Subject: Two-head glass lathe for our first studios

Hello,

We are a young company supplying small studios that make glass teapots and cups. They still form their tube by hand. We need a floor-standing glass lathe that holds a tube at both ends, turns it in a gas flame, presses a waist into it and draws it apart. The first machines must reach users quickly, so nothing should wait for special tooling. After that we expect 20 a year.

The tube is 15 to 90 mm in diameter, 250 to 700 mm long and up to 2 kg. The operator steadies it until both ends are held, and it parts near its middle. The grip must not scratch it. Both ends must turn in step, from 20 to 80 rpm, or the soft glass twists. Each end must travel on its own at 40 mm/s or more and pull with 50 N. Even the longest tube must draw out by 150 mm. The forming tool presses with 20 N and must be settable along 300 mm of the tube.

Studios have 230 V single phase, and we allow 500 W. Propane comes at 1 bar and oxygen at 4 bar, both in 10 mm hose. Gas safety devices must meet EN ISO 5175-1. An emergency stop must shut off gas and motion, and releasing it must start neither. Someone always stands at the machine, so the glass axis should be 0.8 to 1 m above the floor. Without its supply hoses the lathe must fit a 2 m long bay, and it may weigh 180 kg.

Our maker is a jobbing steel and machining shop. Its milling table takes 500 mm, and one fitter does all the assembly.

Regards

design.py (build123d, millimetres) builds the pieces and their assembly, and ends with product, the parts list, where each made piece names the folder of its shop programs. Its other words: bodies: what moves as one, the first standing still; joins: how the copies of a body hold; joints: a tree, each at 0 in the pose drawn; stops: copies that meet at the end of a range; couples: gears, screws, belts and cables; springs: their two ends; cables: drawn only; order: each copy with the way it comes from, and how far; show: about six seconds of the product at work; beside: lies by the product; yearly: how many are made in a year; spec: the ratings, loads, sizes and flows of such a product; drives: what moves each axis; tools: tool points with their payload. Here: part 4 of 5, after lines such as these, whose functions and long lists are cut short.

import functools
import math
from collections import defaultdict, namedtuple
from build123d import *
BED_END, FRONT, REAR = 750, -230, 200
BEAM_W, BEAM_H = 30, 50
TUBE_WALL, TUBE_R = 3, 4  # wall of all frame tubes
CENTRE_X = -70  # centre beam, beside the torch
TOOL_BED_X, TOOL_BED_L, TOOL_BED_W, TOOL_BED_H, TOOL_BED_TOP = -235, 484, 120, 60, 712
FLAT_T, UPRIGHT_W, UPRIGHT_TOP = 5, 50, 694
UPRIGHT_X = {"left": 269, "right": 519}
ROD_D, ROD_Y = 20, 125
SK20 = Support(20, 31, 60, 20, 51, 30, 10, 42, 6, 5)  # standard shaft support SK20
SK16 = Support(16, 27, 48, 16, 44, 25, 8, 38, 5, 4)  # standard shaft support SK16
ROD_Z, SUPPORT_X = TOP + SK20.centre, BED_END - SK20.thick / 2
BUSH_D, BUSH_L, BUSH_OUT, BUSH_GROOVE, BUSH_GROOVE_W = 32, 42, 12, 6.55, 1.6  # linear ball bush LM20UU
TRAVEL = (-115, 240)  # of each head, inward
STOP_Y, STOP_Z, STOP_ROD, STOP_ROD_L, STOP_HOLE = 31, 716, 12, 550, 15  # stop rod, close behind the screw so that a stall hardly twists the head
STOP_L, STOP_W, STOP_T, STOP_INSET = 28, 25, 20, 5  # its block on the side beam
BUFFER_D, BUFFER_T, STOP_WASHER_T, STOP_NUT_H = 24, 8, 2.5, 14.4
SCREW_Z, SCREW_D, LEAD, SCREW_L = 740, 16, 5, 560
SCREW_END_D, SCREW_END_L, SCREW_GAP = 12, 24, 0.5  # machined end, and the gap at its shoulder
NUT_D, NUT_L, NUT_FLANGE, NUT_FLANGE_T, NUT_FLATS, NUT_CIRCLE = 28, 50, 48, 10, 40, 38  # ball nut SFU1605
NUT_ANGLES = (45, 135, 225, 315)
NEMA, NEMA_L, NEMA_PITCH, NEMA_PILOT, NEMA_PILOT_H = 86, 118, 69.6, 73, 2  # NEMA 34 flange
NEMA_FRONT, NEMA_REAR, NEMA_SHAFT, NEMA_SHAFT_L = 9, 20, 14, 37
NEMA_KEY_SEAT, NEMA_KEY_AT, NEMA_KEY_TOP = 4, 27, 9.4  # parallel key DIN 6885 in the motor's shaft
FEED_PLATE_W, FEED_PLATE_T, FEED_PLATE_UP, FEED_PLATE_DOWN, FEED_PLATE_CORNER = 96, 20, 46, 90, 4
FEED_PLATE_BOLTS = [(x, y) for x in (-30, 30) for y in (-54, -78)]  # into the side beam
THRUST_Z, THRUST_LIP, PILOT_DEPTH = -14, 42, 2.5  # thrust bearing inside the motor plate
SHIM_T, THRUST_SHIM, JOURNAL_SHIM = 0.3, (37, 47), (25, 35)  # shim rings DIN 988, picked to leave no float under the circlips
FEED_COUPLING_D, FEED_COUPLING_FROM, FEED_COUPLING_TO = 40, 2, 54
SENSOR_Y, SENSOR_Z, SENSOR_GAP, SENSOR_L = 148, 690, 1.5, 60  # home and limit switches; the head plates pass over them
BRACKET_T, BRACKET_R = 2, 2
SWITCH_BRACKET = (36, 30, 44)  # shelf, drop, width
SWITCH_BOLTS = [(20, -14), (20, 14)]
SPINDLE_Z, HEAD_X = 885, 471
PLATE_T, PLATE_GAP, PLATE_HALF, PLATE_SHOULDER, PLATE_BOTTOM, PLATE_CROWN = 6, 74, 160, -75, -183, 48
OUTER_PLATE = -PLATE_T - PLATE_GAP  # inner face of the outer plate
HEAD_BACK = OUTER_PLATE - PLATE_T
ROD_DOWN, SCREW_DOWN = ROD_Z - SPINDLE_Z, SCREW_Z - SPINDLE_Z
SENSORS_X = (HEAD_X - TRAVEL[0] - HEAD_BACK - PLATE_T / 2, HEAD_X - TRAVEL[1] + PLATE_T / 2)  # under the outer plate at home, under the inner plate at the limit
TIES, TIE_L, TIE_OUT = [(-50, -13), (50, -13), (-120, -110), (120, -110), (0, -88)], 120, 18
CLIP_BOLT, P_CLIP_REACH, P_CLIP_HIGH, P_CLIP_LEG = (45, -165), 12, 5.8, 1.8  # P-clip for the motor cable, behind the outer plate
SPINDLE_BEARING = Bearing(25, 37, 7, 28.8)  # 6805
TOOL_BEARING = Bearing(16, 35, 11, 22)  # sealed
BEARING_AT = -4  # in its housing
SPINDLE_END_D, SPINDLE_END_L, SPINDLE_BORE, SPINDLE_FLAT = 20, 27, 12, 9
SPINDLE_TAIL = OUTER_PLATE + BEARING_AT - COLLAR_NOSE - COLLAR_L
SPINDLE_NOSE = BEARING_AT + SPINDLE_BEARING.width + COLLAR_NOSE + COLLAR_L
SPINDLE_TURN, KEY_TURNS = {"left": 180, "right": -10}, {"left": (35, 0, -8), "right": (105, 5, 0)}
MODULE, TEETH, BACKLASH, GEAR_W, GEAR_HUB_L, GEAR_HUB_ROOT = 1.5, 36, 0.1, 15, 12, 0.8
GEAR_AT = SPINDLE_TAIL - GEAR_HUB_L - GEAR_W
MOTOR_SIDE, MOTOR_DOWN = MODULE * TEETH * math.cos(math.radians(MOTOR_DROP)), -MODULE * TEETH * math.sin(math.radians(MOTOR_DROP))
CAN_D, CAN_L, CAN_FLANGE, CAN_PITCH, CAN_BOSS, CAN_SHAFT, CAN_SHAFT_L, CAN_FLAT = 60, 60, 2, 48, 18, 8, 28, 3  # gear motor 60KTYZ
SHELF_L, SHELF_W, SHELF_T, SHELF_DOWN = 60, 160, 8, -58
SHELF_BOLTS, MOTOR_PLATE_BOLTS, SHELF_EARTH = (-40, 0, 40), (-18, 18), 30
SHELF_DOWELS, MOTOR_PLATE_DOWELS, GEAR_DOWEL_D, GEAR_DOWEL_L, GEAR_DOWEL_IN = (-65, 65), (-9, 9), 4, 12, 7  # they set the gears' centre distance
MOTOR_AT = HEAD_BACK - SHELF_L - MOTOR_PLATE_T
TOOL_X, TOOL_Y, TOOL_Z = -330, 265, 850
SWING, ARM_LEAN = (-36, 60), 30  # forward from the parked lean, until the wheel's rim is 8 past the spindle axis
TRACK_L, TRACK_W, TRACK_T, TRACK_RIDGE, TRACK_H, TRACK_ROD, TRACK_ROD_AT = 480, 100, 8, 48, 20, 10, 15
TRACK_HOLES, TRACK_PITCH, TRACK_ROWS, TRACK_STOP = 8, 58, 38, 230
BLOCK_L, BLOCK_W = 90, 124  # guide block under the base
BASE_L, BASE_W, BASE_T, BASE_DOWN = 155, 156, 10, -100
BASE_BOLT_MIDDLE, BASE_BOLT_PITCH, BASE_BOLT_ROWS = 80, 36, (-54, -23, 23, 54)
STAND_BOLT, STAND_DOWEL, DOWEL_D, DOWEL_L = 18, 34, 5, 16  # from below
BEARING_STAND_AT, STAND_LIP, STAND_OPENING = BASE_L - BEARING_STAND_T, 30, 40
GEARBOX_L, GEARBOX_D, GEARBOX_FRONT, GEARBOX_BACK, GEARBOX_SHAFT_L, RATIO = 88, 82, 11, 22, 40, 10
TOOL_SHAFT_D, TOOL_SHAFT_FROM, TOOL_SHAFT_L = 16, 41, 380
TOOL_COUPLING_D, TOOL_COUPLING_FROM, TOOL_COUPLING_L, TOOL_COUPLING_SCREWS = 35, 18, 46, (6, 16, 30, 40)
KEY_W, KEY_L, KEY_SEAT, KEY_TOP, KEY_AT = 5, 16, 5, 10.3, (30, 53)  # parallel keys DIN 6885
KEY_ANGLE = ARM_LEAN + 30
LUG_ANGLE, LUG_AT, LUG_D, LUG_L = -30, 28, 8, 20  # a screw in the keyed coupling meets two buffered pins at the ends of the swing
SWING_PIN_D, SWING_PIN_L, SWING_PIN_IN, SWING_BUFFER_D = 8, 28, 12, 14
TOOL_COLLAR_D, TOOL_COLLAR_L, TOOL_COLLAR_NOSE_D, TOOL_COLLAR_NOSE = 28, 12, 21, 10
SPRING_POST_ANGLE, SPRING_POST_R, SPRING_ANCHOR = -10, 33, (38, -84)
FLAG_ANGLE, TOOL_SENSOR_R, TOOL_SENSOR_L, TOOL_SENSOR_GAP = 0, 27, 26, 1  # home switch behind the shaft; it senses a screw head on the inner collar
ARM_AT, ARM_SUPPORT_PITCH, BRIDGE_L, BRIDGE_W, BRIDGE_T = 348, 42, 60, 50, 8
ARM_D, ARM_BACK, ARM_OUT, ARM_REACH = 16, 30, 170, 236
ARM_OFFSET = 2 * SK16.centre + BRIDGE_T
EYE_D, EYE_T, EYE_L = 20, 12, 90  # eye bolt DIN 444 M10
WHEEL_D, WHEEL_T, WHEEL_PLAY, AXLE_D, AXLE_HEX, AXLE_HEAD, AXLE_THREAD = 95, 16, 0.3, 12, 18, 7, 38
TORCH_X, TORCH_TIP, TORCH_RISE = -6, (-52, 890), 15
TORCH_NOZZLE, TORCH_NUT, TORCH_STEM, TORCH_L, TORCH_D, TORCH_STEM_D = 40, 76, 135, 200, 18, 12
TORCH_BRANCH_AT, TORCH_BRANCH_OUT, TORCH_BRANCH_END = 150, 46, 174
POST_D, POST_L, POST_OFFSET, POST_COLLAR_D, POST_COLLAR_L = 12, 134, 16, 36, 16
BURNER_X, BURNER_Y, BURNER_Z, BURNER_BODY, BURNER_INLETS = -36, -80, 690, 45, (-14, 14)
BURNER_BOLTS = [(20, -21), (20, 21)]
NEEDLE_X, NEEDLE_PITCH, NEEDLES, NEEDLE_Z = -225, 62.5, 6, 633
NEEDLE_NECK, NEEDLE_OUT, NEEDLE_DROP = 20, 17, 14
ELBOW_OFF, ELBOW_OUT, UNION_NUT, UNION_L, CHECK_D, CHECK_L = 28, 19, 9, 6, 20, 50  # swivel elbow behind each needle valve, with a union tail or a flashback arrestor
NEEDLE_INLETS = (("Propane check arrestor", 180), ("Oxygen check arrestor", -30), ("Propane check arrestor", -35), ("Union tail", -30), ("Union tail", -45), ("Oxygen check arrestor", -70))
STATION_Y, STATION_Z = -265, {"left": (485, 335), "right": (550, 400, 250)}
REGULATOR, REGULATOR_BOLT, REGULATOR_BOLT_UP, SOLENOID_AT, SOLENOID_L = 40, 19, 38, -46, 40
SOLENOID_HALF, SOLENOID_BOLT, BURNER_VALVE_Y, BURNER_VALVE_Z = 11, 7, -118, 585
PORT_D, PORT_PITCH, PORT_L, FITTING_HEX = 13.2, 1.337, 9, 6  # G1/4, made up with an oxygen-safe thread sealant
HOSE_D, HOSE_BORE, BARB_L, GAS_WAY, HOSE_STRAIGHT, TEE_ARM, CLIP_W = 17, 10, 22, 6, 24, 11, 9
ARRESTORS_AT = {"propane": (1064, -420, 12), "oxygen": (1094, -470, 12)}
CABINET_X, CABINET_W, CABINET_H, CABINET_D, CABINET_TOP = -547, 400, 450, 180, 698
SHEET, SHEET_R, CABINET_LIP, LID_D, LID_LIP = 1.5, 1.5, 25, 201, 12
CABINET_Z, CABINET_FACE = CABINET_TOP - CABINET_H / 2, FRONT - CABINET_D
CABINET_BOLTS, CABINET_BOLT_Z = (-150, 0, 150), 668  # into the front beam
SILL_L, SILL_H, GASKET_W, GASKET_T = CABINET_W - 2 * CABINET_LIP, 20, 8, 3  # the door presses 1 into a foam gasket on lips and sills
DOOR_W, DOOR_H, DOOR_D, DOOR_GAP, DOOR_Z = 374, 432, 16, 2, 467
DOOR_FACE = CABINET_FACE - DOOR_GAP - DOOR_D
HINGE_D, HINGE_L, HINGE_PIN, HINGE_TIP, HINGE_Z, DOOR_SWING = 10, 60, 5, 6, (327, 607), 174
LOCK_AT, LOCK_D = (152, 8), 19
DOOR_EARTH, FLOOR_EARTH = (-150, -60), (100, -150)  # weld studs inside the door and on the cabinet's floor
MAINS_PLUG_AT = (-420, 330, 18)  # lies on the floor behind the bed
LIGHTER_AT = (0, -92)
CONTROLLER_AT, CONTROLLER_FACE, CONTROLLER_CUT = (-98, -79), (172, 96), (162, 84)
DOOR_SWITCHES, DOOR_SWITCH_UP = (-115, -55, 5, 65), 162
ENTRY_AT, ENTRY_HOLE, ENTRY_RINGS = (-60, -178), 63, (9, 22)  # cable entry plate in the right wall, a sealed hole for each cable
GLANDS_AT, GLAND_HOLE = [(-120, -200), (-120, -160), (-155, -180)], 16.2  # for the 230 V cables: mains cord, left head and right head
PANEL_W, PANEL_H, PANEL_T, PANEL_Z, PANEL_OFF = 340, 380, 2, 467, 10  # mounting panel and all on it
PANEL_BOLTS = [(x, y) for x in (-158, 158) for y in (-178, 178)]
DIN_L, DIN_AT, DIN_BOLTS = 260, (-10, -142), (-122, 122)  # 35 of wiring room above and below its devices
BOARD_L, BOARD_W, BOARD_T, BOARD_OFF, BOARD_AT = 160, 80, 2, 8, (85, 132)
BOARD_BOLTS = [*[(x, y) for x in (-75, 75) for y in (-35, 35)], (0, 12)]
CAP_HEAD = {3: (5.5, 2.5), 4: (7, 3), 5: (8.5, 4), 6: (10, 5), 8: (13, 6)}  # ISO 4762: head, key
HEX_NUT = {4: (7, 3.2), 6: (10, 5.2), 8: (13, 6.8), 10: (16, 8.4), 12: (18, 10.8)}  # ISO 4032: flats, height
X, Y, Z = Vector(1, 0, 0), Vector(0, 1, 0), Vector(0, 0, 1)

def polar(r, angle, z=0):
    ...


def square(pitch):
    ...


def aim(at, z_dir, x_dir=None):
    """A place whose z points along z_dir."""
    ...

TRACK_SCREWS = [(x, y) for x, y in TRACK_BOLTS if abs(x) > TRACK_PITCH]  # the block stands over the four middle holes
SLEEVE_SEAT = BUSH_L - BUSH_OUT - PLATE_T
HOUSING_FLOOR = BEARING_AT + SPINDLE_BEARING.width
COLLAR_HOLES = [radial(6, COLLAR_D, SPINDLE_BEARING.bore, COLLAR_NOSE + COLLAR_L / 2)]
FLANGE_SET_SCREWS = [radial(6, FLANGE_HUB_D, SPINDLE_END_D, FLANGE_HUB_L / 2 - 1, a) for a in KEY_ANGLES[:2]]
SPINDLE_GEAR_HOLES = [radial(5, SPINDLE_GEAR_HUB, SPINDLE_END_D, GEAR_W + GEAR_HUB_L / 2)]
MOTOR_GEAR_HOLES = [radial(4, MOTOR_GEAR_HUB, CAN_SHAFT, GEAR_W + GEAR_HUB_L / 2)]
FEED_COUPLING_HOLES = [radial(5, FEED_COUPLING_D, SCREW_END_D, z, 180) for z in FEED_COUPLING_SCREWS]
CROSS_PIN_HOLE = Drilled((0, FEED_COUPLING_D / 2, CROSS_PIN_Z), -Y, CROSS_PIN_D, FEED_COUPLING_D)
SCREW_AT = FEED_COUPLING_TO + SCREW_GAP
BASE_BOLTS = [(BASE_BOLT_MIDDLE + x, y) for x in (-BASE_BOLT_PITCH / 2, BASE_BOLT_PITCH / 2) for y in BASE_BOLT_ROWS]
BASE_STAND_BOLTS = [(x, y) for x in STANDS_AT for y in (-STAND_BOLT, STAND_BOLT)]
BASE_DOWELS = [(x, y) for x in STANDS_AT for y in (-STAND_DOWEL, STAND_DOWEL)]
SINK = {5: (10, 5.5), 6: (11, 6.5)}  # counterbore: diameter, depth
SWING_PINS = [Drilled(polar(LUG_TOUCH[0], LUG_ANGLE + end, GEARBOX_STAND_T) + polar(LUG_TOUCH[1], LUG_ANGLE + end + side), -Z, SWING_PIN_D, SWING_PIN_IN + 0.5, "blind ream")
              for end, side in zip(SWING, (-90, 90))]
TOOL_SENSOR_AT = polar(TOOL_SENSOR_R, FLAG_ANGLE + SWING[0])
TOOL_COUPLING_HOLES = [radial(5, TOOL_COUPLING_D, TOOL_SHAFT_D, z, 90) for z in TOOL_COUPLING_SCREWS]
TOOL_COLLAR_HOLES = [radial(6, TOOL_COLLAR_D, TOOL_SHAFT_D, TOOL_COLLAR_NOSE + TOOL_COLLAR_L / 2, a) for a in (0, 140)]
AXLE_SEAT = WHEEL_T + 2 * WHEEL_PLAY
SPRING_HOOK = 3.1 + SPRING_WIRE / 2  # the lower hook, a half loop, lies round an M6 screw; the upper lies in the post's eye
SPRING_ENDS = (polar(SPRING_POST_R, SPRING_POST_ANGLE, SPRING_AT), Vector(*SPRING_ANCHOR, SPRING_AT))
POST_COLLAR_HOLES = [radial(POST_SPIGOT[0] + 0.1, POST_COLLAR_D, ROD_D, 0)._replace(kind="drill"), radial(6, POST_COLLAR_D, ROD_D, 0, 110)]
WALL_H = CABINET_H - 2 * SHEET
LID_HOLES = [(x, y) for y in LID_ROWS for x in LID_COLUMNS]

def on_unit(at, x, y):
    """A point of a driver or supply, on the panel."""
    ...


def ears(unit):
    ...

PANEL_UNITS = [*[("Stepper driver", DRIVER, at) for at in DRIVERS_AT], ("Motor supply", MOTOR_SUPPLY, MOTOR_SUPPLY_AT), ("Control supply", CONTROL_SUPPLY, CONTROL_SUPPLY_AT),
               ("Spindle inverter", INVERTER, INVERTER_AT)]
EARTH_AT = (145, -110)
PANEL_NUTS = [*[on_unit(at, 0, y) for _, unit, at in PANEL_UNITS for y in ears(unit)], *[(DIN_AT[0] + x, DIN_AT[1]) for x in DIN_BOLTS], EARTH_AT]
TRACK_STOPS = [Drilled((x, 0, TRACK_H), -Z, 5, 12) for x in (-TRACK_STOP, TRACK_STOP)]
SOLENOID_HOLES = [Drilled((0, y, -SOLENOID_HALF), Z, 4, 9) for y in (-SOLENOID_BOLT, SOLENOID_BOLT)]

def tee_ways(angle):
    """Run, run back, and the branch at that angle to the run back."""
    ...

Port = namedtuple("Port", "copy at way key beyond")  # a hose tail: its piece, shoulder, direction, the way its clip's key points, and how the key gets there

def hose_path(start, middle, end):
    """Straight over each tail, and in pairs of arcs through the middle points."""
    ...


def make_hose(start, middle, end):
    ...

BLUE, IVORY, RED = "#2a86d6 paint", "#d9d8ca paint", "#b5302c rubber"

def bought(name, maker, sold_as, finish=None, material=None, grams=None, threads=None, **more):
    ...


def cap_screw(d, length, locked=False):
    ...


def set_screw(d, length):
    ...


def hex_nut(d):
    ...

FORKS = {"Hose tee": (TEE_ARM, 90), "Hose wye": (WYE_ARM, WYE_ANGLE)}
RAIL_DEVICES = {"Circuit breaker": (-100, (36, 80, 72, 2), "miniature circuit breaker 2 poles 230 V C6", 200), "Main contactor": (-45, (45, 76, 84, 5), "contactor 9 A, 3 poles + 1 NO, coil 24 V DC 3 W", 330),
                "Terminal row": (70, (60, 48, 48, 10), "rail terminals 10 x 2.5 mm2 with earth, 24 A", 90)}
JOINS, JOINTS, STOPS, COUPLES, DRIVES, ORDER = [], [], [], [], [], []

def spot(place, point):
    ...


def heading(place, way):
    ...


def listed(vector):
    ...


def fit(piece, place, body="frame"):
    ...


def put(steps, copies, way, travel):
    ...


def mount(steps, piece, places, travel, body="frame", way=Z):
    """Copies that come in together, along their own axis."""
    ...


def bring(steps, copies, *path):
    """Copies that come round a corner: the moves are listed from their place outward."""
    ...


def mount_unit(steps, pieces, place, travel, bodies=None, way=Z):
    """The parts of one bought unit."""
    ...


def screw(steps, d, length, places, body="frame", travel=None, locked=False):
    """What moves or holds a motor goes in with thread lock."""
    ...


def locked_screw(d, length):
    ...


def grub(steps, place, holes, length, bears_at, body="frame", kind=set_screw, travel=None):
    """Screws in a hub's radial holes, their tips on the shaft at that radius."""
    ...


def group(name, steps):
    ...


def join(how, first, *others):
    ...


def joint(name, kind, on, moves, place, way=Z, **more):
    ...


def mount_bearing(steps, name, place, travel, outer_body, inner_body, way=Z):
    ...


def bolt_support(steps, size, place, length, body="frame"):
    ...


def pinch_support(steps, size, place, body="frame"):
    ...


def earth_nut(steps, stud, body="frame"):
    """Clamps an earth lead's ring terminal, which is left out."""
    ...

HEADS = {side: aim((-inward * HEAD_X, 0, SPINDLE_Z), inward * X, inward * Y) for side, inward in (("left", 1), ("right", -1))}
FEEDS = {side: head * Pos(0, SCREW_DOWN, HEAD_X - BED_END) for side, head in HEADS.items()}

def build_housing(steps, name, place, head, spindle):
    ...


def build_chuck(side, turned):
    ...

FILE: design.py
def build_spindle_motor(side, across, spindle_gear):
    steps, head = [], f"{side} head"
    name = f"{side} {'front' if (across < 0) == (side == 'left') else 'rear'} motor"
    place = HEADS[side] * Pos(across * MOTOR_SIDE, MOTOR_DOWN, MOTOR_AT)
    turned = place * Rot(0, 0, 90 + 180 / TEETH)
    mount(steps, "Motor plate", [place], 10, head)
    motor, shaft = fit("Spindle motor", place, head), fit("Spindle motor shaft", turned, name)
    join("glue", motor, *put(steps, [motor, shaft, fit("Motor terminals", place, head), fit("Motor capacitor", place, head)], heading(place, -Z), 32)[2:])  # fixed on the can as sold
    screw(steps, 4, 8, [place * aim((x, y, -CAN_FLANGE), -Z) for x, y in square(CAN_PITCH)], head, CAN_L + 10)
    hub = turned * aim((0, 0, GEAR_AT + GEAR_W - MOTOR_AT), -Z, X)
    wheel, = mount(steps, "Motor gear", [hub], 25, name, -Z)
    grub(steps, hub, MOTOR_GEAR_HOLES, 6, CAN_FLAT, name)
    joint(name, "hinge", head, name, place)
    COUPLES.append({"follows": name, "drive": f"{side} spindle", "ratio": -1 if side == "left" else 1, "between": [wheel, spindle_gear]})
    return group(name, steps), place, [motor, shaft]


def head_clip(side):
    """The P-clip's place, on the front half of the outer plate."""
    front = -1 if side == "left" else 1
    return HEADS[side] * aim((front * (CLIP_BOLT[0] + P_CLIP_REACH), CLIP_BOLT[1], HEAD_BACK), -Z, -front * X)


def head_earth(side):
    return HEADS[side] * aim((0, SHELF_DOWN - SHELF_T / 2, HEAD_BACK - SHELF_L + SHELF_EARTH), -Y)


def head_plate(side, z):
    """Either head has its stop rod at the rear."""
    return HEADS[side] * (Pos(0, 0, z) if side == "left" else aim((0, 0, z + PLATE_T), -Z, -X))


def build_head(side):
    steps, head, spindle, at = [], f"{side} head", f"{side} spindle", HEADS[side]
    inward, turned = heading(at, Z), at * Rot(0, 0, SPINDLE_TURN[side])
    nut_h = HEX_NUT[8][1]
    ties = lambda z: [at * Pos(x, y, z) for x, y in TIES]
    joint(f"{side} slide", "slide", "frame", head, at, range=list(TRAVEL))
    joint(spindle, "hinge", head, spindle, Pos(at.position), X)
    put(steps, [fit("Head plate", head_plate(side, HEAD_BACK), head)], inward, 10)
    own, edge = [], at * Pos(0, SHELF_DOWN, HEAD_BACK - SHELF_L)
    shelf, = mount(own, "Motor shelf", [edge], 10, head)
    join("press", shelf, *mount(own, "Gear dowel", [edge * Pos(x, 0, SHELF_L - GEAR_DOWEL_IN) for x in SHELF_DOWELS], 10, head))
    join("press", shelf, *mount(own, "Gear dowel", [edge * aim((across * MOTOR_SIDE + x, 0, GEAR_DOWEL_IN), -Z) for across in (-1, 1) for x in MOTOR_PLATE_DOWELS], 10, head))
    put(steps, group(f"{side} shelf", own), -inward, 10)
    screw(steps, 4, 12, [at * Pos(x, SHELF_DOWN, OUTER_PLATE) for x in SHELF_BOLTS], head)
    mount(steps, "Earth washer", [head_earth(side)], 10, head)
    mount(steps, cap_screw(4, 8), [head_earth(side) * Pos(0, 0, 0.6)], 10, head)
    mount(steps, "Cable clamp", [head_clip(side)], 15, head)
    screw(steps, 5, 8, [head_clip(side) * Pos(P_CLIP_REACH, 0, P_CLIP_LEG)], head)
    rings = [build_housing(steps, f"{side} tail bearing", at * Pos(0, 0, OUTER_PLATE), head, spindle)]
    mount(steps, "Tie rod", ties(TIE_OUT), 30, head)
    mount(steps, hex_nut(8), ties(HEAD_BACK - nut_h), 20, head, -Z)
    mount(steps, hex_nut(8), ties(OUTER_PLATE), 100, head)
    mount(steps, hex_nut(8), ties(-PLATE_T - nut_h), 35, head)
    for k, x in enumerate((-ROD_Y, ROD_Y)):
        own, guide = [], at * Pos(x, ROD_DOWN, 0)
        sleeve, = mount(own, "Guide sleeve", [guide * Pos(0, 0, OUTER_PLATE)], 10, head)
        for z, way in ((HEAD_BACK - BUSH_OUT, -Z), (BUSH_OUT - BUSH_L, Z)):
            join("glue", *mount(own, "Linear ball bush", [guide * Pos(0, 0, z)], SLEEVE_SEAT + 1, head, way), sleeve)  # retaining compound, which leaves the shell round
        put(steps, group(f"{side} guide {k + 1}", own), inward, 120)
    put(steps, [fit("Head plate", head_plate(side, -PLATE_T), head)], inward, 30)
    mount(steps, hex_nut(8), ties(0), 20, head)
    rings.append(build_housing(steps, f"{side} nose bearing", at, head, spindle))
    collars = [turned * Pos(0, 0, OUTER_PLATE + HOUSING_FLOOR), turned * aim((0, 0, OUTER_PLATE + BEARING_AT), -Z, X), turned * Pos(0, 0, HOUSING_FLOOR)]
    bring(steps, [fit("Spindle collar", collars[0], spindle)], inward * 12, Z * 80)
    join("press", *mount(steps, "Spindle", [turned * Pos(0, 0, SPINDLE_TAIL - SPINDLE_END_L)], 150, spindle), *rings)  # a push fit, js6, between collars
    for collar in collars[1:]:
        mount(steps, "Spindle collar", [collar], 55, spindle)
    for collar in collars:
        grub(steps, collar, COLLAR_HOLES, 6, SPINDLE_BEARING.bore / 2, spindle)
    hub = turned * Pos(0, 0, GEAR_AT)
    wheel, = mount(steps, "Spindle gear", [hub], 30, spindle, -Z)
    grub(steps, hub, SPINDLE_GEAR_HOLES, 8, SPINDLE_FLAT, spindle)
    for across in (-1, 1):
        drive, place, motor = build_spindle_motor(side, across, wheel)
        put(steps, drive, -inward, 40)
        screw(steps, 4, 12, [place * aim((x, SHELF_DOWN - MOTOR_DOWN, 0), -Z) for x in MOTOR_PLATE_BOLTS], head, CAN_L + 15)
    # One inverter feeds all four motors, so both heads keep step from 16 to 96 rpm; the right head has its two phases swapped, to run the other way.
    # Each winding has a phase of its own, so the field turns at any frequency; the capacitors stay on the cans as sold, unconnected.
    # They pull in at 10 Hz, where they can start 0.025 kg m2 (chuck and tube have 0.011), and the ramp to full speed takes 2 s.
    # Two motors of 0.35 N m mesh with the spindle gear, each 1:1. A tooth is 10 degrees and a cycle of the supply 9.6, so each tooth shifts the second motor's
    # phase by 15 electrical degrees: it is meshed where both draw the same current, and their torques add.
    DRIVES.append({"joint": spindle, "by": motor, "rated": 0.7, "peak": 0.8, "speed": 576})
    put(steps, build_chuck(side, turned), inward, 30)
    flange = turned * Pos(0, 0, SPINDLE_NOSE)
    grub(steps, flange, FLANGE_SET_SCREWS[:1], 12, SPINDLE_FLAT, spindle)
    grub(steps, flange, FLANGE_SET_SCREWS[1:], 10, SPINDLE_END_D / 2, spindle)
    return group(head, steps)


TORCH_WAY, POST_WAY = Y.rotate(Axis.X, TORCH_RISE), Z.rotate(Axis.X, TORCH_RISE)
POST_FOOT = aim((TORCH_X - POST_OFFSET, -ROD_Y, ROD_Z), X, POST_WAY)


def build_stop(steps, side, rod, end):
    """Buffer, washer and lock nut at the outer (0) or inner (1) end of a head's travel."""
    way, face = (-Z, Z)[end], (HEAD_BACK, 0)[end]
    place = aim(spot(HEADS[side], (0, 0, face + TRAVEL[end])).X * X + Y * STOP_Y + Z * STOP_Z, heading(HEADS[side], way))
    travel = (BED_END - HEAD_X + HEAD_BACK + TRAVEL[0], 40)[end]
    buffer, = mount(steps, "Stop buffer", [place], travel)
    mount(steps, "Stop washer", [place * Pos(0, 0, BUFFER_T)], travel)
    mount(steps, "Stop nut", [place * Pos(0, 0, BUFFER_T + STOP_WASHER_T)], travel)
    join("press", buffer, rod)
    STOPS.append({"joint": f"{side} slide", "at": TRAVEL[end], "between": [f"Head plate-{1 + end + 2 * (side == 'right')}", buffer]})


def build_guides():
    """The supports are bolted down first and pinched last; each head hangs in a sling until the rods are through it."""
    heads = {side: build_head(side) for side in HEADS}
    supports = [aim((x, y, ROD_Z), X, Y) for x in (CENTRE_X, -SUPPORT_X, SUPPORT_X) for y in (-ROD_Y, ROD_Y)]
    held = mount(ORDER, "Rod support", supports, 60, way=Y)
    for place in supports:
        bolt_support(ORDER, SK20, place, 25)
    for side, head in heads.items():
        steps, inward = [], heading(HEADS[side], Z)
        root = aim(Vector(0, STOP_Y, STOP_Z) - inward * (BED_END - STOP_INSET), -inward)
        rod, = mount(steps, "Stop rod", [root], 10)
        build_stop(steps, side, rod, 0)
        mount(steps, hex_nut(STOP_ROD), [root * Pos(0, 0, -STOP_T - HEX_NUT[STOP_ROD][1])], 40)
        put(ORDER, group(f"{side} stop rod", steps), inward, STOP_T + 5)
        bring(ORDER, head, inward * (STOP_ROD_L + HEAD_X - BED_END - HEAD_BACK + 10), Z * 300)
        build_stop(ORDER, side, rod, 1)
    own = []
    join("weld", *mount(own, "Post collar", [POST_FOOT], 10), *mount(own, "Torch post", [POST_FOOT * aim((POST_COLLAR_D / 2, 0, 0), X)], 10))  # TIG fillet all round
    put(ORDER, group("torch post", own), Z, 100)
    rods = mount(ORDER, "Guide rod", [aim((-BED_END, y, ROD_Z), X) for y in (-ROD_Y, ROD_Y)], 2 * BED_END + 10)
    for k, place in enumerate(supports):
        pinch_support(ORDER, SK20, place)
        join("clamp", held[k], rods[k % 2])


def mount_stepper(steps, place, rotor_body, body="frame", turn=0, keyed=None):
    """keyed names the group of a motor that goes in with its key."""
    own, shaft = [] if keyed else steps, place * Rot(0, 0, turn)
    motor = [fit("Stepper stator", place, body), fit("Stepper rotor", shaft, rotor_body), fit("Stepper flange", place, body), fit("Stepper end cap", place, body)]
    put(own, motor, heading(place, -Z), NEMA_SHAFT_L + 5)
    if keyed:
        mount(own, "Parallel key", [shaft * Pos(NEMA_KEY_SEAT - KEY_SEAT, 0, NEMA_KEY_AT)], 6, rotor_body, X)
        put(steps, group(keyed, own), heading(place, -Z), NEMA_SHAFT_L + 5)
    screw(steps, 6, 20, [place * aim((x, y, -NEMA_FRONT), -Z) for x, y in square(NEMA_PITCH)], body, NEMA_L + 15, locked=True)
    return motor[:2]


def slide_switches(side):
    """The home switch's bracket and the limit switch's, on the rear beam."""
    return [aim((-heading(HEADS[side], Z).X * x, REAR - BEAM_W, SENSOR_Z), -Z, -Y) for x in SENSORS_X]


def build_switches(side):
    for name, bracket in zip(("Slide home switch", "Slide limit switch"), slide_switches(side)):
        mount(ORDER, "Switch bracket", [bracket], 20, way=X)
        screw(ORDER, 5, 12, [bracket * aim((BRACKET_T, y, down), X) for down, y in SWITCH_BOLTS], travel=SWITCH_BRACKET[0] + 15)
        shelf = Pos(bracket.position.X, SENSOR_Y, SENSOR_Z)
        mount(ORDER, name, [shelf * Pos(0, 0, SPINDLE_Z + PLATE_BOTTOM - SENSOR_GAP - SENSOR_Z)], 20, way=-Z)
        mount(ORDER, "Thin nut M12", [shelf], 15)
        mount(ORDER, "Thin nut M12", [shelf * Pos(0, 0, -BRACKET_T - 4)], SENSOR_L, way=-Z)

def build_feed(side):
    steps, at, head, rotor = [], FEEDS[side], f"{side} head", f"{side} screw"
    inward, turn = heading(at, Z), 80 if side == "left" else 100
    turned = at * Rot(0, 0, turn)
    nut_at = HEADS[side] * Pos(0, SCREW_DOWN, HEAD_BACK)
    spindle, nut = bring(ORDER, [fit("Ball screw", turned * Pos(0, 0, SCREW_AT), rotor), fit("Ball nut", nut_at, head)], -inward * NUT_L, Z * 5, -inward * (SCREW_L + 20))
    screw(ORDER, 5, 16, [nut_at * aim(polar(NUT_CIRCLE / 2, a, -NUT_FLANGE_T), -Z) for a in NUT_ANGLES], head)
    plate, = mount(steps, "Feed plate", [at], 10)
    outer, inner = mount_bearing(steps, "Thrust bearing", at * Pos(0, 0, THRUST_Z), 20, "frame", rotor, -Z)
    join("press", outer, plate)  # a transition fit, K7, between shoulder and circlip
    mount(steps, "Thrust shim", [at * Pos(0, 0, THRUST_Z)], 10, way=-Z)
    join("snap", *mount(steps, "Thrust circlip", [at * Pos(0, 0, THRUST_Z - SHIM_T)], 10, way=-Z), plate)
    coupling, = mount(steps, "Feed coupling", [turned], 20, rotor)
    join("press", coupling, inner)
    mount(steps, "Journal shim", [turned * Pos(0, 0, THRUST_Z)], 10, rotor, -Z)
    join("snap", *mount(steps, "Journal circlip", [turned * Pos(0, 0, THRUST_Z - SHIM_T)], 10, rotor, -Z), coupling)
    motor = mount_stepper(steps, at * Pos(0, 0, -FEED_PLATE_T), rotor, turn=turn, keyed=f"{side} feed motor")
    put(ORDER, group(f"{side} feed", steps), -inward, 70)
    join("press", *mount(ORDER, "Spring pin", [turned * aim(CROSS_PIN_HOLE.at, Y, Z)], FEED_COUPLING_D + 2, rotor), coupling, spindle)
    grub(ORDER, turned, FEED_COUPLING_HOLES, 12, SCREW_END_D / 2, rotor)
    # The plate's screws are tightened with the head run out to its stop, where the ball nut centres the drive in their clearance.
    screw(ORDER, 6, 35, [at * aim((x, y, -FEED_PLATE_T), -Z) for x, y in FEED_PLATE_BOLTS], travel=NEMA_L + 40, locked=True)
    joint(rotor, "hinge", "frame", rotor, at)
    COUPLES.append({"follows": rotor, "drive": f"{side} slide", "ratio": -360 / LEAD, "between": [spindle, nut], "unit": True})
    DRIVES.append({"joint": f"{side} slide", "by": motor, "rated": 1000, "peak": 2700, "speed": 50})  # driver set to 2.4 A peak: a stall at 2.4 N m on the stop rod puts 780 N on each ball bush


TOOL = aim((TOOL_X, TOOL_Y, TOOL_Z), X, Y)
ARM_WAY, ARM_SIDE = polar(1, 90 + ARM_LEAN), polar(1, ARM_LEAN)
ARM = TOOL * aim(ARM_SIDE * ARM_OFFSET + Z * ARM_AT, ARM_WAY, Z)
AXLE = ARM * aim((-EYE_T / 2 - HEX_NUT[10][1] - AXLE_SEAT, 0, ARM_REACH), X)
WHEEL = AXLE * Pos(0, 0, WHEEL_PLAY)
FLAG_FACE = BASE_L - TOOL_BEARING.width - TOOL_COLLAR_NOSE - TOOL_COLLAR_L / 2 + CAP_HEAD[6][0] / 2
TOOL_SENSOR = TOOL * aim(TOOL_SENSOR_AT + Z * (FLAG_FACE + TOOL_SENSOR_GAP), -Z)


def build_arm():
    steps, arm = [], "tool arm"
    mount(steps, "Bridge plate", [TOOL * aim(ARM_SIDE * SK16.centre + Z * ARM_AT, ARM_SIDE, Z)], 10, arm)
    places = [TOOL * aim((0, 0, ARM_AT + side * ARM_SUPPORT_PITCH / 2), -Z, -ARM_WAY) for side in (-1, 1)]
    supports = []
    for place in (*places, ARM):
        supports += mount(steps, "Arm support", [place], 20, arm, Y)
        bolt_support(steps, SK16, place, 14, arm)
    join("clamp", supports[2], *mount(steps, "Tool arm", [ARM], 45, arm))
    pinch_support(steps, SK16, ARM, arm)
    own = []
    mount(own, "Eye bolt", [ARM * Pos(0, 0, ARM_REACH)], 10, arm)
    mount(own, "Wheel nut", [ARM * Pos(0, 0, ARM_OUT)], 35, arm, -Z)
    put(steps, group("eye", own), heading(ARM, Z), 30)
    own = []
    mount(own, "Wheel axle", [AXLE], 10, arm)
    mount(own, "Forming wheel", [WHEEL], 60, "wheel")
    mount(own, "Wheel nut", [AXLE * Pos(0, 0, AXLE_SEAT)], 45, arm)
    put(steps, group("wheel", own), heading(AXLE, -Z), 35)
    mount(steps, "Wheel nut", [AXLE * Pos(0, 0, AXLE_SEAT + HEX_NUT[10][1] + EYE_T)], 25, arm)
    return group("arm", steps), supports[:2], places


def build_tool_unit():
    slide, arm, rotor = "tool slide", "tool arm", "tool motor"
    track_at, base = Pos(TOOL_BED_X, TOOL_Y, TOOL_BED_TOP), Pos(TOOL_X, TOOL_Y, TOOL_Z + BASE_DOWN)
    block_at = Pos(TOOL_X + BASE_BOLT_MIDDLE, TOOL_Y, TOOL_BED_TOP)
    track, carriage = put(ORDER, [fit("Tool track", track_at), fit("Tool block", block_at, slide)], Z, 40)
    screw(ORDER, 5, 14, [track_at * Pos(x, y, TRACK_T - 5.2) for x, y in TRACK_SCREWS])
    ends = screw(ORDER, 5, 8, [track_at * Pos(hole.at) for hole in TRACK_STOPS])
    knob, = mount(ORDER, "Clamp knob", [block_at * aim((0, (TRACK_RIDGE + TRACK_ROD) / 2 + 60, TRACK_ROD_AT - 1), Y)], 40, slide)
    free, off = TRACK_STOP - CAP_HEAD[5][0] / 2 - BLOCK_L / 2, TOOL_BED_X - TOOL_X - BASE_BOLT_MIDDLE
    joint("tool traverse", "slide", "frame", slide, block_at, X, range=[off - free, off + free], holds_by=[knob, track])
    STOPS.extend({"joint": "tool traverse", "at": at, "between": [carriage, end]} for at, end in zip((off - free, off + free), ends))
    steps = []
    plate, = mount(steps, "Tool base", [base], 10, slide)
    join("press", plate, *mount(steps, "Dowel pin", [base * Pos(x, y, -DOWEL_L / 2) for x, y in BASE_DOWELS], 10, slide))
    stand, = mount(steps, "Gearbox stand", [TOOL], 12, slide, Y)
    pegs = mount(steps, "Swing pin", [TOOL * Pos(hole.at - Z * SWING_PIN_IN) for hole in SWING_PINS], SWING_PIN_IN + 2, slide)
    buffers = mount(steps, "Swing buffer", [TOOL * Pos(hole.at) for hole in SWING_PINS], SWING_PIN_L, slide)
    for peg, buffer in zip(pegs, buffers):
        join("press", peg, stand, buffer)
    stand, = mount(steps, "Bearing stand", [TOOL * Pos(0, 0, BEARING_STAND_AT)], 12, slide, Y)
    screw(steps, 6, 16, [base * aim((x, y, SINK[6][1] - BASE_T), -Z) for x, y in BASE_STAND_BOLTS], slide)
    outer, _ = mount_bearing(steps, "Tool bearing", TOOL * Pos(0, 0, BASE_L - TOOL_BEARING.width), 12, slide, arm)
    join("press", outer, stand)
    put(ORDER, group("tool stands", steps), Z, 20)
    screw(ORDER, 5, 12, [base * Pos(x, y, -SINK[5][1]) for x, y in BASE_BOLTS], slide, 20)
    steps, keyed = [], TOOL * Rot(0, 0, KEY_ANGLE)
    shaft, = mount(steps, "Tool shaft", [keyed * Pos(0, 0, TOOL_SHAFT_FROM)], 10, arm)
    collar = TOOL * Rot(0, 0, FLAG_ANGLE) * aim((0, 0, BASE_L - TOOL_BEARING.width), -Z, X)
    mount(steps, "Tool collar", [collar], 110, arm)
    grub(steps, collar, TOOL_COLLAR_HOLES[1:], 6, TOOL_SHAFT_D / 2, arm)
    mount(steps, "Parallel key", [keyed * Pos(0, 0, KEY_AT[1])], 6, arm, X)
    coupling = keyed * Pos(0, 0, TOOL_COUPLING_FROM)
    mount(steps, "Tool coupling", [coupling], 26, arm, -Z)
    grub(steps, coupling, TOOL_COUPLING_HOLES[2:], 8, TOOL_SHAFT_D / 2, arm)
    put(ORDER, group("tool shaft", steps), -X, TOOL_SHAFT_FROM + TOOL_SHAFT_L + 5)
    steps = []
    case, sun, output = put(steps, [fit("Gearbox case", TOOL, slide), fit("Gearbox sun", TOOL, rotor), fit("Gearbox output", keyed, arm)], X, 10)
    mount(steps, "Parallel key", [keyed * Pos(0, 0, KEY_AT[0])], 6, arm, X)
    motor = mount_stepper(steps, TOOL * Pos(0, 0, -GEARBOX_L), rotor, slide)
    join("press", motor[1], sun)  # the gearbox's own clamping hub
    put(ORDER, group("tool drive", steps), -X, GEARBOX_SHAFT_L + 5)
    for x, y in square(NEMA_PITCH):
        bolt = fit(locked_screw(6, 20), TOOL * aim((x, y, -GEARBOX_FRONT), -Z), slide)
        bring(ORDER, [bolt], -X * 22, Y * math.copysign(30, x))
    grub(ORDER, coupling, TOOL_COUPLING_HOLES[:2], 8, TOOL_SHAFT_D / 2, arm)
    lug, = mount(ORDER, locked_screw(LUG_D, LUG_L), [TOOL * aim(polar(TOOL_SHAFT_D / 2 + LUG_L, LUG_ANGLE, LUG_AT), polar(1, LUG_ANGLE))], LUG_L, arm)
    STOPS.extend({"joint": "tool swing", "at": at, "between": [lug, buffer]} for at, buffer in zip(SWING, buffers))
    mount(ORDER, "Arm home switch", [TOOL_SENSOR], TOOL_SENSOR_L, slide, -Z)
    mount(ORDER, "Thin nut M8", [TOOL * aim(TOOL_SENSOR_AT + Z * BEARING_STAND_AT, -Z)], 12, slide)
    grub(ORDER, collar, TOOL_COLLAR_HOLES[:1], 16, TOOL_SHAFT_D / 2, arm, locked_screw)  # its head is the home switch's flag
    collar = TOOL * Pos(0, 0, BASE_L) * Rot(0, 0, SPRING_POST_ANGLE)
    mount(ORDER, "Tool collar", [collar], 270, arm)
    grub(ORDER, collar, TOOL_COLLAR_HOLES[1:], 10, TOOL_SHAFT_D / 2, arm, locked_screw)
    steps, post = [], TOOL * aim(SPRING_ENDS[0], polar(1, SPRING_POST_ANGLE), Z)
    mount(steps, "Spring post", [post], 10, arm)
    mount(steps, "Thin nut M6", [post * Pos(0, 0, TOOL_COLLAR_D / 2 - SPRING_POST_R)], 10, arm, -Z)
    put(ORDER, group("spring post", steps), heading(post, Z), 10)
    anchor = TOOL * Pos(*SPRING_ANCHOR, BASE_L)
    mount(ORDER, hex_nut(6), [anchor], 18, slide)
    top, foot = (spot(TOOL, end) for end in SPRING_ENDS)
    way = (top - foot).normalized()
    mount(ORDER, "Arm spring", [aim(foot - way * SPRING_HOOK, way, X.cross(way))], 20, slide, Y)
    screw(ORDER, 6, 35, [anchor * Pos(0, 0, 24)], slide)
    swing, supports, places = build_arm()
    put(ORDER, swing, X, 110)
    for support, place in zip(supports, places):
        pinch_support(ORDER, SK16, place, arm)
        join("clamp", support, shaft)
    joint("tool swing", "hinge", slide, arm, TOOL, range=list(SWING))
    joint(rotor, "hinge", slide, rotor, TOOL)
    joint("wheel", "hinge", arm, "wheel", WHEEL)
    COUPLES.append({"follows": rotor, "drive": "tool swing", "ratio": RATIO, "between": [sun, output], "unit": True})
    DRIVES.append({"joint": "tool swing", "by": motor, "rated": 12, "peak": 23, "speed": 150})  # driver set to 2.4 A peak: 2.4 N m x 10 x 0.95, so the motor stalls before the arm's two clamps slip at 27 N m
    return {"copy": "Arm spring-1", "from": [slide, listed(foot - way * SPRING_HOOK)], "to": [arm, listed(top)]}


PORTS = {}
BEHIND_STRIP = (Y * 24, -Z * 130, -Y * 150)
DOWN_FRONT, UP_FRONT = Vector(0, -3, -4).normalized(), Vector(0, -4, 3).normalized()


def port(name, copy, place, at, way, key, *beyond):
    way = heading(place, way)
    PORTS[name] = Port(copy, spot(place, at), way, (key - way * key.dot(way)).normalized(), beyond)


def build_burners():
    tip = Vector(TORCH_X, *TORCH_TIP)
    torch = aim(tip, TORCH_WAY, X)
    grub(ORDER, POST_FOOT, POST_COLLAR_HOLES[1:], 8, ROD_D / 2)
    clamp = aim(tip + TORCH_WAY * (POST_FOOT.position - tip).dot(TORCH_WAY) - X * POST_OFFSET / 2, -TORCH_WAY, X)
    mount(ORDER, "Cross clamp", [clamp], 35, way=Y)
    mount(ORDER, set_screw(6, 6), [clamp * aim((-POST_OFFSET / 2, 0, -POST_D / 2 - 6), -Z)], 10)
    body, = mount(ORDER, "Torch", [torch], 70, way=-Z)
    screw(ORDER, 6, 10, [clamp * aim((POST_OFFSET / 2, TORCH_STEM_D / 2 + 10, 0), Y)])
    mount_unit(ORDER, ["Torch nut", "Torch nozzle"], torch, 20)
    port("torch oxygen", body, torch, (0, 0, -TORCH_L), -Z, X)
    port("torch gas", body, torch, (TORCH_BRANCH_OUT, 0, -TORCH_BRANCH_END), -Z, X)
    bracket, burner = aim((CENTRE_X + BEAM_W / 2, BURNER_Y, BURNER_Z), -Z, X), Pos(BURNER_X, BURNER_Y, BURNER_Z)
    mount(ORDER, "Burner bracket", [bracket], 10, way=X)
    screw(ORDER, 5, 12, [bracket * aim((BRACKET_T, y, down), X) for down, y in BURNER_BOLTS])
    body, = mount(ORDER, "Burner", [burner], 70, way=-Z)
    mount(ORDER, "Thin nut M12", [burner], 40)
    mount(ORDER, "Burner head", [burner], 12)
    for name, y in zip(("burner gas", "burner oxygen"), BURNER_INLETS):
        port(name, body, burner, (0, y, -BURNER_BODY), -Z, Y * math.copysign(1, y))


def build_valves():
    for k in reversed(range(NEEDLES)):
        (inlet, slope), key = NEEDLE_INLETS[k], (Y, -Z, -Z, Y, Y, Y - X)[k]
        place = aim((NEEDLE_X + k * NEEDLE_PITCH, FRONT + TUBE_R, NEEDLE_Z), -Y, X)
        valve, _ = mount_unit(ORDER, ["Needle valve", "Needle valve knob"], place, 40)
        bring(ORDER, [fit("Bulkhead nut", place * Pos(0, 0, -FLAT_T - 4))], *BEHIND_STRIP)
        steps, elbow = [], place * aim((0, 0, -NEEDLE_NECK), -Z, polar(1, slope))
        union = elbow * aim((ELBOW_OUT, 0, ELBOW_OFF), X, Z)
        mount(steps, "Swivel elbow", [elbow], 10)
        port(f"needle {k + 1} in", *mount(steps, inlet, [union], UNION_NUT + 2), union, (0, 0, UNION_L if inlet == "Union tail" else CHECK_L), Z, key)
        bring(ORDER, group(f"inlet {k + 1}", steps), *BEHIND_STRIP)
        port(f"needle {k + 1} out", valve, place, (0, -NEEDLE_DROP, NEEDLE_OUT), -Y, Y, X * 16, -Y * 100)
    for side, x in UPRIGHT_X.items():
        for k, z in enumerate(STATION_Z[side]):
            steps, name, place = [], f"{side} {k + 1}", Pos(x, STATION_Y, z)
            gauge, solenoid = place * aim((0, -REGULATOR / 2, 0), -Y), place * Pos(SOLENOID_AT, 0, 0)
            join("press", *mount_unit(steps, ["Regulator", "Regulator ring"], place, 10))  # parts of one unit as sold
            join("press", *mount_unit(steps, ["Gauge", "Gauge window"], gauge, 10))  # parts of one unit as sold
            mount(steps, "Nipple", [place * aim((-REGULATOR / 2, 0, 0), -X)], 12)
            mount_unit(steps, ["Solenoid valve", "Solenoid coil"], solenoid, 12, way=-X)
            for end, at in (("in", place * aim((REGULATOR / 2, 0, 0), X)), ("out", solenoid * aim((-SOLENOID_L / 2, 0, 0), -X))):
                port(f"{name} {end}", *mount(steps, "Hose tail", [at], 12), at, (0, 0, FITTING_HEX), Z, DOWN_FRONT)
            put(ORDER, group(f"valve station {name}", steps), -Y, 20)
            screw(ORDER, 5, 8, [aim((x + a, FRONT - FLAT_T - 2, z + REGULATOR_BOLT_UP), -Y) for a in (-REGULATOR_BOLT, REGULATOR_BOLT)], travel=60)
    for gas, at in ARRESTORS_AT.items():
        place = aim(at, X, Y)
        port(f"{gas} arrestor", *mount(ORDER, f"{gas.title()} arrestor", [place], 20, way=Y), place, (0, 0, 0), -Z, Z)


# Forks: piece, place, run, the branch's side, and the keys of the clips on run, run back and branch
TEES = {"gas main": ("Hose tee", (775, -257, 467), Z, -X, (-X - Y, Y, DOWN_FRONT)), "gas": ("Hose wye", (659, -257, 467), X, Z, (DOWN_FRONT, DOWN_FRONT, X + Z)),
        "oxygen main": ("Hose wye", (772, -257, 265), X, Z, (UP_FRONT, -Y - Z / 3, X + Z)), "oxygen": ("Hose wye", (648, -257, 332), X, Z, (DOWN_FRONT, DOWN_FRONT, X + Z)),
        "gas flame": ("Hose tee", (67, -224, 502), Vector(2, -1, -1), -Z, (Y, UP_FRONT, -Y)), "oxygen flame": ("Hose wye", (34, -205, 380), Vector(6, -3, -4), Z, (Y, Y, Y))}
# Hoses: from, points on the way, to
HOSES = {
    "Gas supply hose": ("gas main back", [(796, -254, 367), (803, -231, 278), (852, -295, 137), (934, -382, 23)], "propane arrestor"),
    "Oxygen supply hose": ("oxygen main run", [(893, -293, 199), (900, -324, 173), (970, -439, 41)], "oxygen arrestor"),
    "Gas link hose": ("gas main branch", [], "gas run"),
    "Low gas feed hose": ("gas branch", [(590, -264, 547)], "right 1 in"),
    "High gas feed hose": ("gas back", [(515, -255, 482), (405, -257, 478)], "left 1 in"),
    "Oxygen link hose": ("oxygen main branch", [(703, -257, 331)], "oxygen run"),
    "Burner oxygen feed hose": ("oxygen main back", [(660, -260, 257)], "right 3 in"),
    "Low oxygen feed hose": ("oxygen branch", [(616, -258, 382)], "right 2 in"),
    "High oxygen feed hose": ("oxygen back", [(540, -255, 332), (430, -255, 332), (370, -260, 328)], "left 2 in"),
    "Low gas hose": ("right 1 out", [(366, -246, 544), (324, -224, 531), (176, -204, 549), (116, -159, 578), (92, -154, 583)], "needle 4 in"),
    "High gas hose": ("left 1 out", [(143, -262, 482)], "gas flame run"),
    "Low oxygen hose": ("right 2 out", [(373, -252, 405), (323, -231, 406), (258, -207, 414), (140, -207, 492), (104, -203, 514)], "needle 5 in"),
    "Burner oxygen hose": ("right 3 out", [(373, -253, 259), (324, -231, 270), (246, -203, 312), (158, -182, 429), (127, -182, 495)], "needle 6 in"),
    "High oxygen hose": ("left 2 out", [(172, -265, 335)], "oxygen flame run"),
    "Low gas loop": ("needle 4 out", [(-25, -241, 425), (-19, -136, 371), (-9, -124, 240), (25, -233, 241), (71, -248, 331)], "gas flame branch"),
    "Low oxygen loop": ("needle 5 out", [(31, -209, 452)], "oxygen flame branch"),
    "Flame gas hose": ("gas flame back", [(27, -203, 523)], "needle 3 in"),
    "Flame oxygen hose": ("oxygen flame back", [(-37, -182, 477), (-38, -183, 482)], "needle 2 in")}
BURNER_HOSES = {
    "Burner gas loop": ("needle 1 out", [(-222, -248, 480), (-200, -240, 345), (-155, -215, 258), (-95, -175, 258), (-55, -130, 330), (-40, -98, 440), (-36, -90, 540)], "burner gas"),
    "Burner oxygen loop": ("needle 6 out", [(85, -254, 497), (71, -260, 421), (45, -246, 341), (24, -192, 286), (8, -103, 316), (-13, -61, 451), (-29, -64, 544)], "burner oxygen"),
    "Torch oxygen hose": ("needle 2 out", [(-151, -247, 518), (-121, -239, 417), (-74, -266, 344), (-4, -328, 359), (18, -347, 433), (18, -333, 552), (3, -343, 717), (-5, -316, 799)], "torch oxygen"),
    "Torch gas hose": ("needle 3 out", [(-88, -244, 513), (-67, -217, 422), (-40, -224, 347), (34, -310, 333), (64, -337, 404), (70, -332, 558), (51, -340, 722), (42, -301, 807)], "torch gas"),
    "Burner gas feed hose": ("gas main run", [(758, -257, 551), (706, -253, 594), (630, -239, 606), (544, -219, 592), (404, -202, 561), (281, -187, 538), (148, -139, 545), (50, -123, 571)], "burner valve in"),
    "Burner gas hose": ("burner valve out", [(-211, -97, 550), (-294, -87, 510), (-388, -131, 568)], "needle 1 in")}  # it turns in front of the left head's cable
BURNER_VALVE = aim((CENTRE_X, BURNER_VALVE_Y, BURNER_VALVE_Z), Y, X)


def build_burner_valve():
    steps = []
    mount_unit(steps, ["Solenoid valve", "Solenoid coil"], BURNER_VALVE, 10)
    for end, way, key in (("in", X, Z), ("out", -X, Y)):
        at = BURNER_VALVE * aim(way * SOLENOID_L / 2, way)
        port(f"burner valve {end}", *mount(steps, "Hose tail", [at], 12), at, (0, 0, FITTING_HEX), Z, key)
    put(ORDER, group("burner valve", steps), Y, 120)
    screw(ORDER, 4, 12, [BURNER_VALVE * aim(Vector(hole.at) - Z * FLAT_T, -Z) for hole in SOLENOID_HOLES])


def build_tees():
    tees = {}
    for name, (piece, at, through, side, keys) in TEES.items():
        place, (arm, angle) = aim(at, through, through.cross(side).cross(through)), FORKS[piece]
        tees[name] = fit(piece, place)
        for end, way, key in zip(("run", "back", "branch"), tee_ways(angle), keys):
            port(f"{name} {end}", tees[name], place, way * arm, way, key)
    steps = []
    put(steps, [tees.pop("gas")], -Y, 10)
    put(steps, ["Gas link hose-1"], X, BARB_L + 2)
    put(steps, [tees.pop("gas main")], X, BARB_L + 2)
    put(ORDER, group("gas manifold", steps), -Y, 30)
    for tee in tees.values():
        put(ORDER, [tee], -Y, 120)


def lay_hoses(hoses):
    for name, (start, middle, end) in hoses.items():
        route = (PORTS[start], middle, PORTS[end])
        length = hose_path(*route).length
        bought(name, lambda route=route: make_hose(*route), f"gas welding hose 10 x 17, 20 bar, {round(length, -1):.0f} long", RED, "rubber NBR", round(0.18 * length))
        hose = fit(name, Location())
        if middle:
            ORDER.append({"put": [hose], "in_place": "threaded"})  # bent by hand and pushed on both tails
        for tail in route[::2]:
            place = aim(tail.at + tail.way * (BARB_L / 2 + 1), tail.way, tail.key)
            ORDER.append({"put": [clip := fit("Hose clip", place)], "in_place": "opened"})
            join("clamp", hose, clip)
            join("press", clip, *bring(ORDER, [fit("Hose clip key", place)], tail.key * 15, *tail.beyond))  # the key is the clip's own worm screw
            join("press", hose, tail.copy)


CABINET, LID = Pos(CABINET_X, FRONT, CABINET_Z), Pos(CABINET_X, FRONT, CABINET_TOP)
DOOR = aim((CABINET_X, DOOR_FACE, DOOR_Z), -Y, X)
PANEL = aim((CABINET_X, FRONT - PANEL_OFF - PANEL_T, PANEL_Z), -Y, X)
BOARD_POSTS = [PANEL * Pos(BOARD_AT[0] + x, BOARD_AT[1] + y, -PANEL_T) for x, y in BOARD_BOLTS]
DOOR_STUD, CABINET_STUD = DOOR * aim((*DOOR_EARTH, -SHEET), -Z), CABINET * Pos(*FLOOR_EARTH, SHEET - CABINET_H / 2)
LID_SWITCHES = (("Pause button", 0), ("Selector", 50), ("Reset selector", 0), ("Start button", 0), ("Emergency stop", 0), ("Selector", 55))  # with the turn of each handle
DOOR_HANDLES = (50, 50, 50, -50)


def mount_switch(steps, name, place, turn, body="frame"):
    front = put(steps, [fit(f"{name} barrel", place, body), fit(f"{name} head", place * Rot(0, 0, turn), body)], heading(place, Z), 20)
    if name.lower().endswith("selector"):
        join("press", *front)  # the handle turns between its two positions
    mount(steps, f"{name} contacts", [place], 20, body, -Z)


def build_panel():
    steps = []
    panel, = mount(steps, "Mounting panel", [PANEL], 10)
    join("press", panel, *mount(steps, "Board standoff", BOARD_POSTS, BOARD_OFF + 1, way=-Z))
    join("press", panel, *mount(steps, "Clinch nut", [PANEL * aim((x, y, -PANEL_T), -Z) for x, y in PANEL_NUTS], 5))
    for piece, unit, at in PANEL_UNITS:
        mount(steps, piece, [PANEL * Pos(*at[:2]) * Rot(0, 0, at[2])], 120)
        screw(steps, 4, 8, [PANEL * Pos(*on_unit(at, 0, y), 2) for y in ears(unit)], travel=120)
    rail, = mount(steps, "DIN rail", [PANEL * Pos(*DIN_AT)], 10)
    screw(steps, 4, 6, [PANEL * Pos(DIN_AT[0] + x, DIN_AT[1], 1) for x in DIN_BOLTS])
    mount(steps, "Earth washer", [PANEL * Pos(*EARTH_AT)], 10)
    screw(steps, 4, 6, [PANEL * Pos(*EARTH_AT, 0.6)])
    for name, (x, *_) in RAIL_DEVICES.items():
        join("snap", *mount(steps, name, [PANEL * Pos(x, DIN_AT[1])], 90), rail)
    return group("panel", steps)


def in_wall(at):
    return CABINET * aim((CABINET_W / 2, *at), X, Y)


def build_controls():
    steps, own = [], []
    hinges = [Pos(CABINET_X - DOOR_W / 2 - HINGE_D / 2 - 1, CABINET_FACE - HINGE_D / 2 - 1, z) for z in HINGE_Z]
    wall, = mount(steps, "Cabinet wall", [CABINET], 10)
    floor, = mount(steps, "Cabinet floor", [Pos(CABINET_X, FRONT - CABINET_D / 2, CABINET_TOP - CABINET_H)], 10, way=-Z)
    join("weld", floor, *mount(steps, "Earth stud", [CABINET_STUD], 12))
    lid, = mount(steps, "Cabinet lid", [LID], 20)
    join("weld", wall, floor, lid)
    sills = mount(steps, "Cabinet sill", [aim((CABINET_X, CABINET_FACE + SHEET, CABINET_Z + end * (WALL_H - SILL_H) / 2), -Y, X) for end in (-1, 1)], 5)
    for sill, edge in zip(sills, (floor, lid)):
        join("weld", sill, wall, edge)
    knuckles = mount(steps, "Hinge pin half", hinges, 20, way=-Y)
    join("weld", wall, *knuckles)
    # From here on the cabinet is powder coated.
    posts = [PANEL * Pos(x, y, -PANEL_T - PANEL_OFF) for x, y in PANEL_BOLTS]
    join("press", wall, *mount(steps, "Panel standoff", posts, PANEL_OFF + 1, way=-Z))
    earth_nut(steps, CABINET_STUD)
    put(ORDER, group("cabinet", steps), -Y, 20)
    screw(ORDER, 6, 16, [aim((CABINET_X + x, FRONT - SHEET, CABINET_BOLT_Z), -Y) for x in CABINET_BOLTS])
    join("snap", *mount(ORDER, "Cable entry plate", [in_wall(ENTRY_AT)], 8), wall)
    for at in GLANDS_AT:
        mount(ORDER, "Mains gland", [in_wall(at)], 10)
        bring(ORDER, [fit("Gland nut", in_wall(at) * Pos(0, 0, -SHEET - 5))], -X * 50, Z * 40, -Y * 100)
    put(ORDER, build_panel(), -Y, 220)
    screw(ORDER, 4, 10, [PANEL * Pos(x, y) for x, y in PANEL_BOLTS])
    join("snap", mount_unit(ORDER, ["Controller", "Controller display", "Controller keys"], LID * Pos(*CONTROLLER_AT), 40)[0], lid)
    for (name, turn), at in zip(LID_SWITCHES, LID_HOLES):
        mount_switch(ORDER, name, LID * Pos(*at), turn)
    mount(ORDER, "Relay board", [PANEL * Pos(*BOARD_AT, BOARD_OFF - PANEL_T)], CABINET_D)
    screw(ORDER, 3, 6, [post * Pos(0, 0, BOARD_OFF + BOARD_T) for post in BOARD_POSTS], travel=CABINET_D)
    join("glue", *mount(ORDER, "Door gasket", [aim((CABINET_X, CABINET_FACE, DOOR_Z), -Y, X)], 10), wall, *sills)
    door, = mount(own, "Cabinet door", [DOOR], 10, "door")
    join("weld", door, *mount(own, "Earth stud", [DOOR_STUD], 12, "door"), *mount(own, "Hinge socket half", hinges, 20, "door", -X))
    # From here on the door is powder coated.
    earth_nut(own, DOOR_STUD, "door")
    for x, turn in zip(DOOR_SWITCHES, DOOR_HANDLES):
        mount_switch(own, "Selector", DOOR * Pos(x, DOOR_SWITCH_UP), turn, "door")
    lock = DOOR * Pos(*LOCK_AT)
    barrel, plug = mount_unit(own, ["Lock barrel", "Lock plug"], lock, 25, ["door", "lock"])
    mount(own, "Lock nut", [lock * Pos(0, 0, -SHEET - 3)], 22, "door", -Z)
    cam, = mount(own, "Lock cam", [lock], 4, "lock", -Z)
    bring(ORDER, group("door", own), -X * 14, -Y * 60)  # its cam is hooked behind the lip, then the hinge side swings in
    ORDER[-1]["turn"] = {"at": [CABINET_X + SILL_L / 2, CABINET_FACE, DOOR_Z], "axis": listed(Z), "angle": 2.5}
    for hinge, knuckle in zip(hinges, knuckles):
        join("press", *mount(ORDER, "Hinge pin", [hinge], HINGE_L - 2 * HINGE_TIP), knuckle)
    join("rests", *mount(ORDER, "Lighter", [LID * Pos(*LIGHTER_AT)], 15), lid)
    mount(ORDER, "Mains plug", [Pos(MAINS_PLUG_AT)], 40)
    joint("door", "hinge", "frame", "door", hinges[0], -Z, range=[0, DOOR_SWING], after={"lock": 90}, holds_by=[cam, wall])
    joint("lock", "hinge", "door", "lock", lock, range=[0, 90], holds_by=[plug, barrel])
    STOPS.append({"joint": "door", "at": DOOR_SWING, "between": [door, wall]})
    STOPS.extend({"joint": "lock", "at": at, "between": [plug, barrel]} for at in (0, 90))
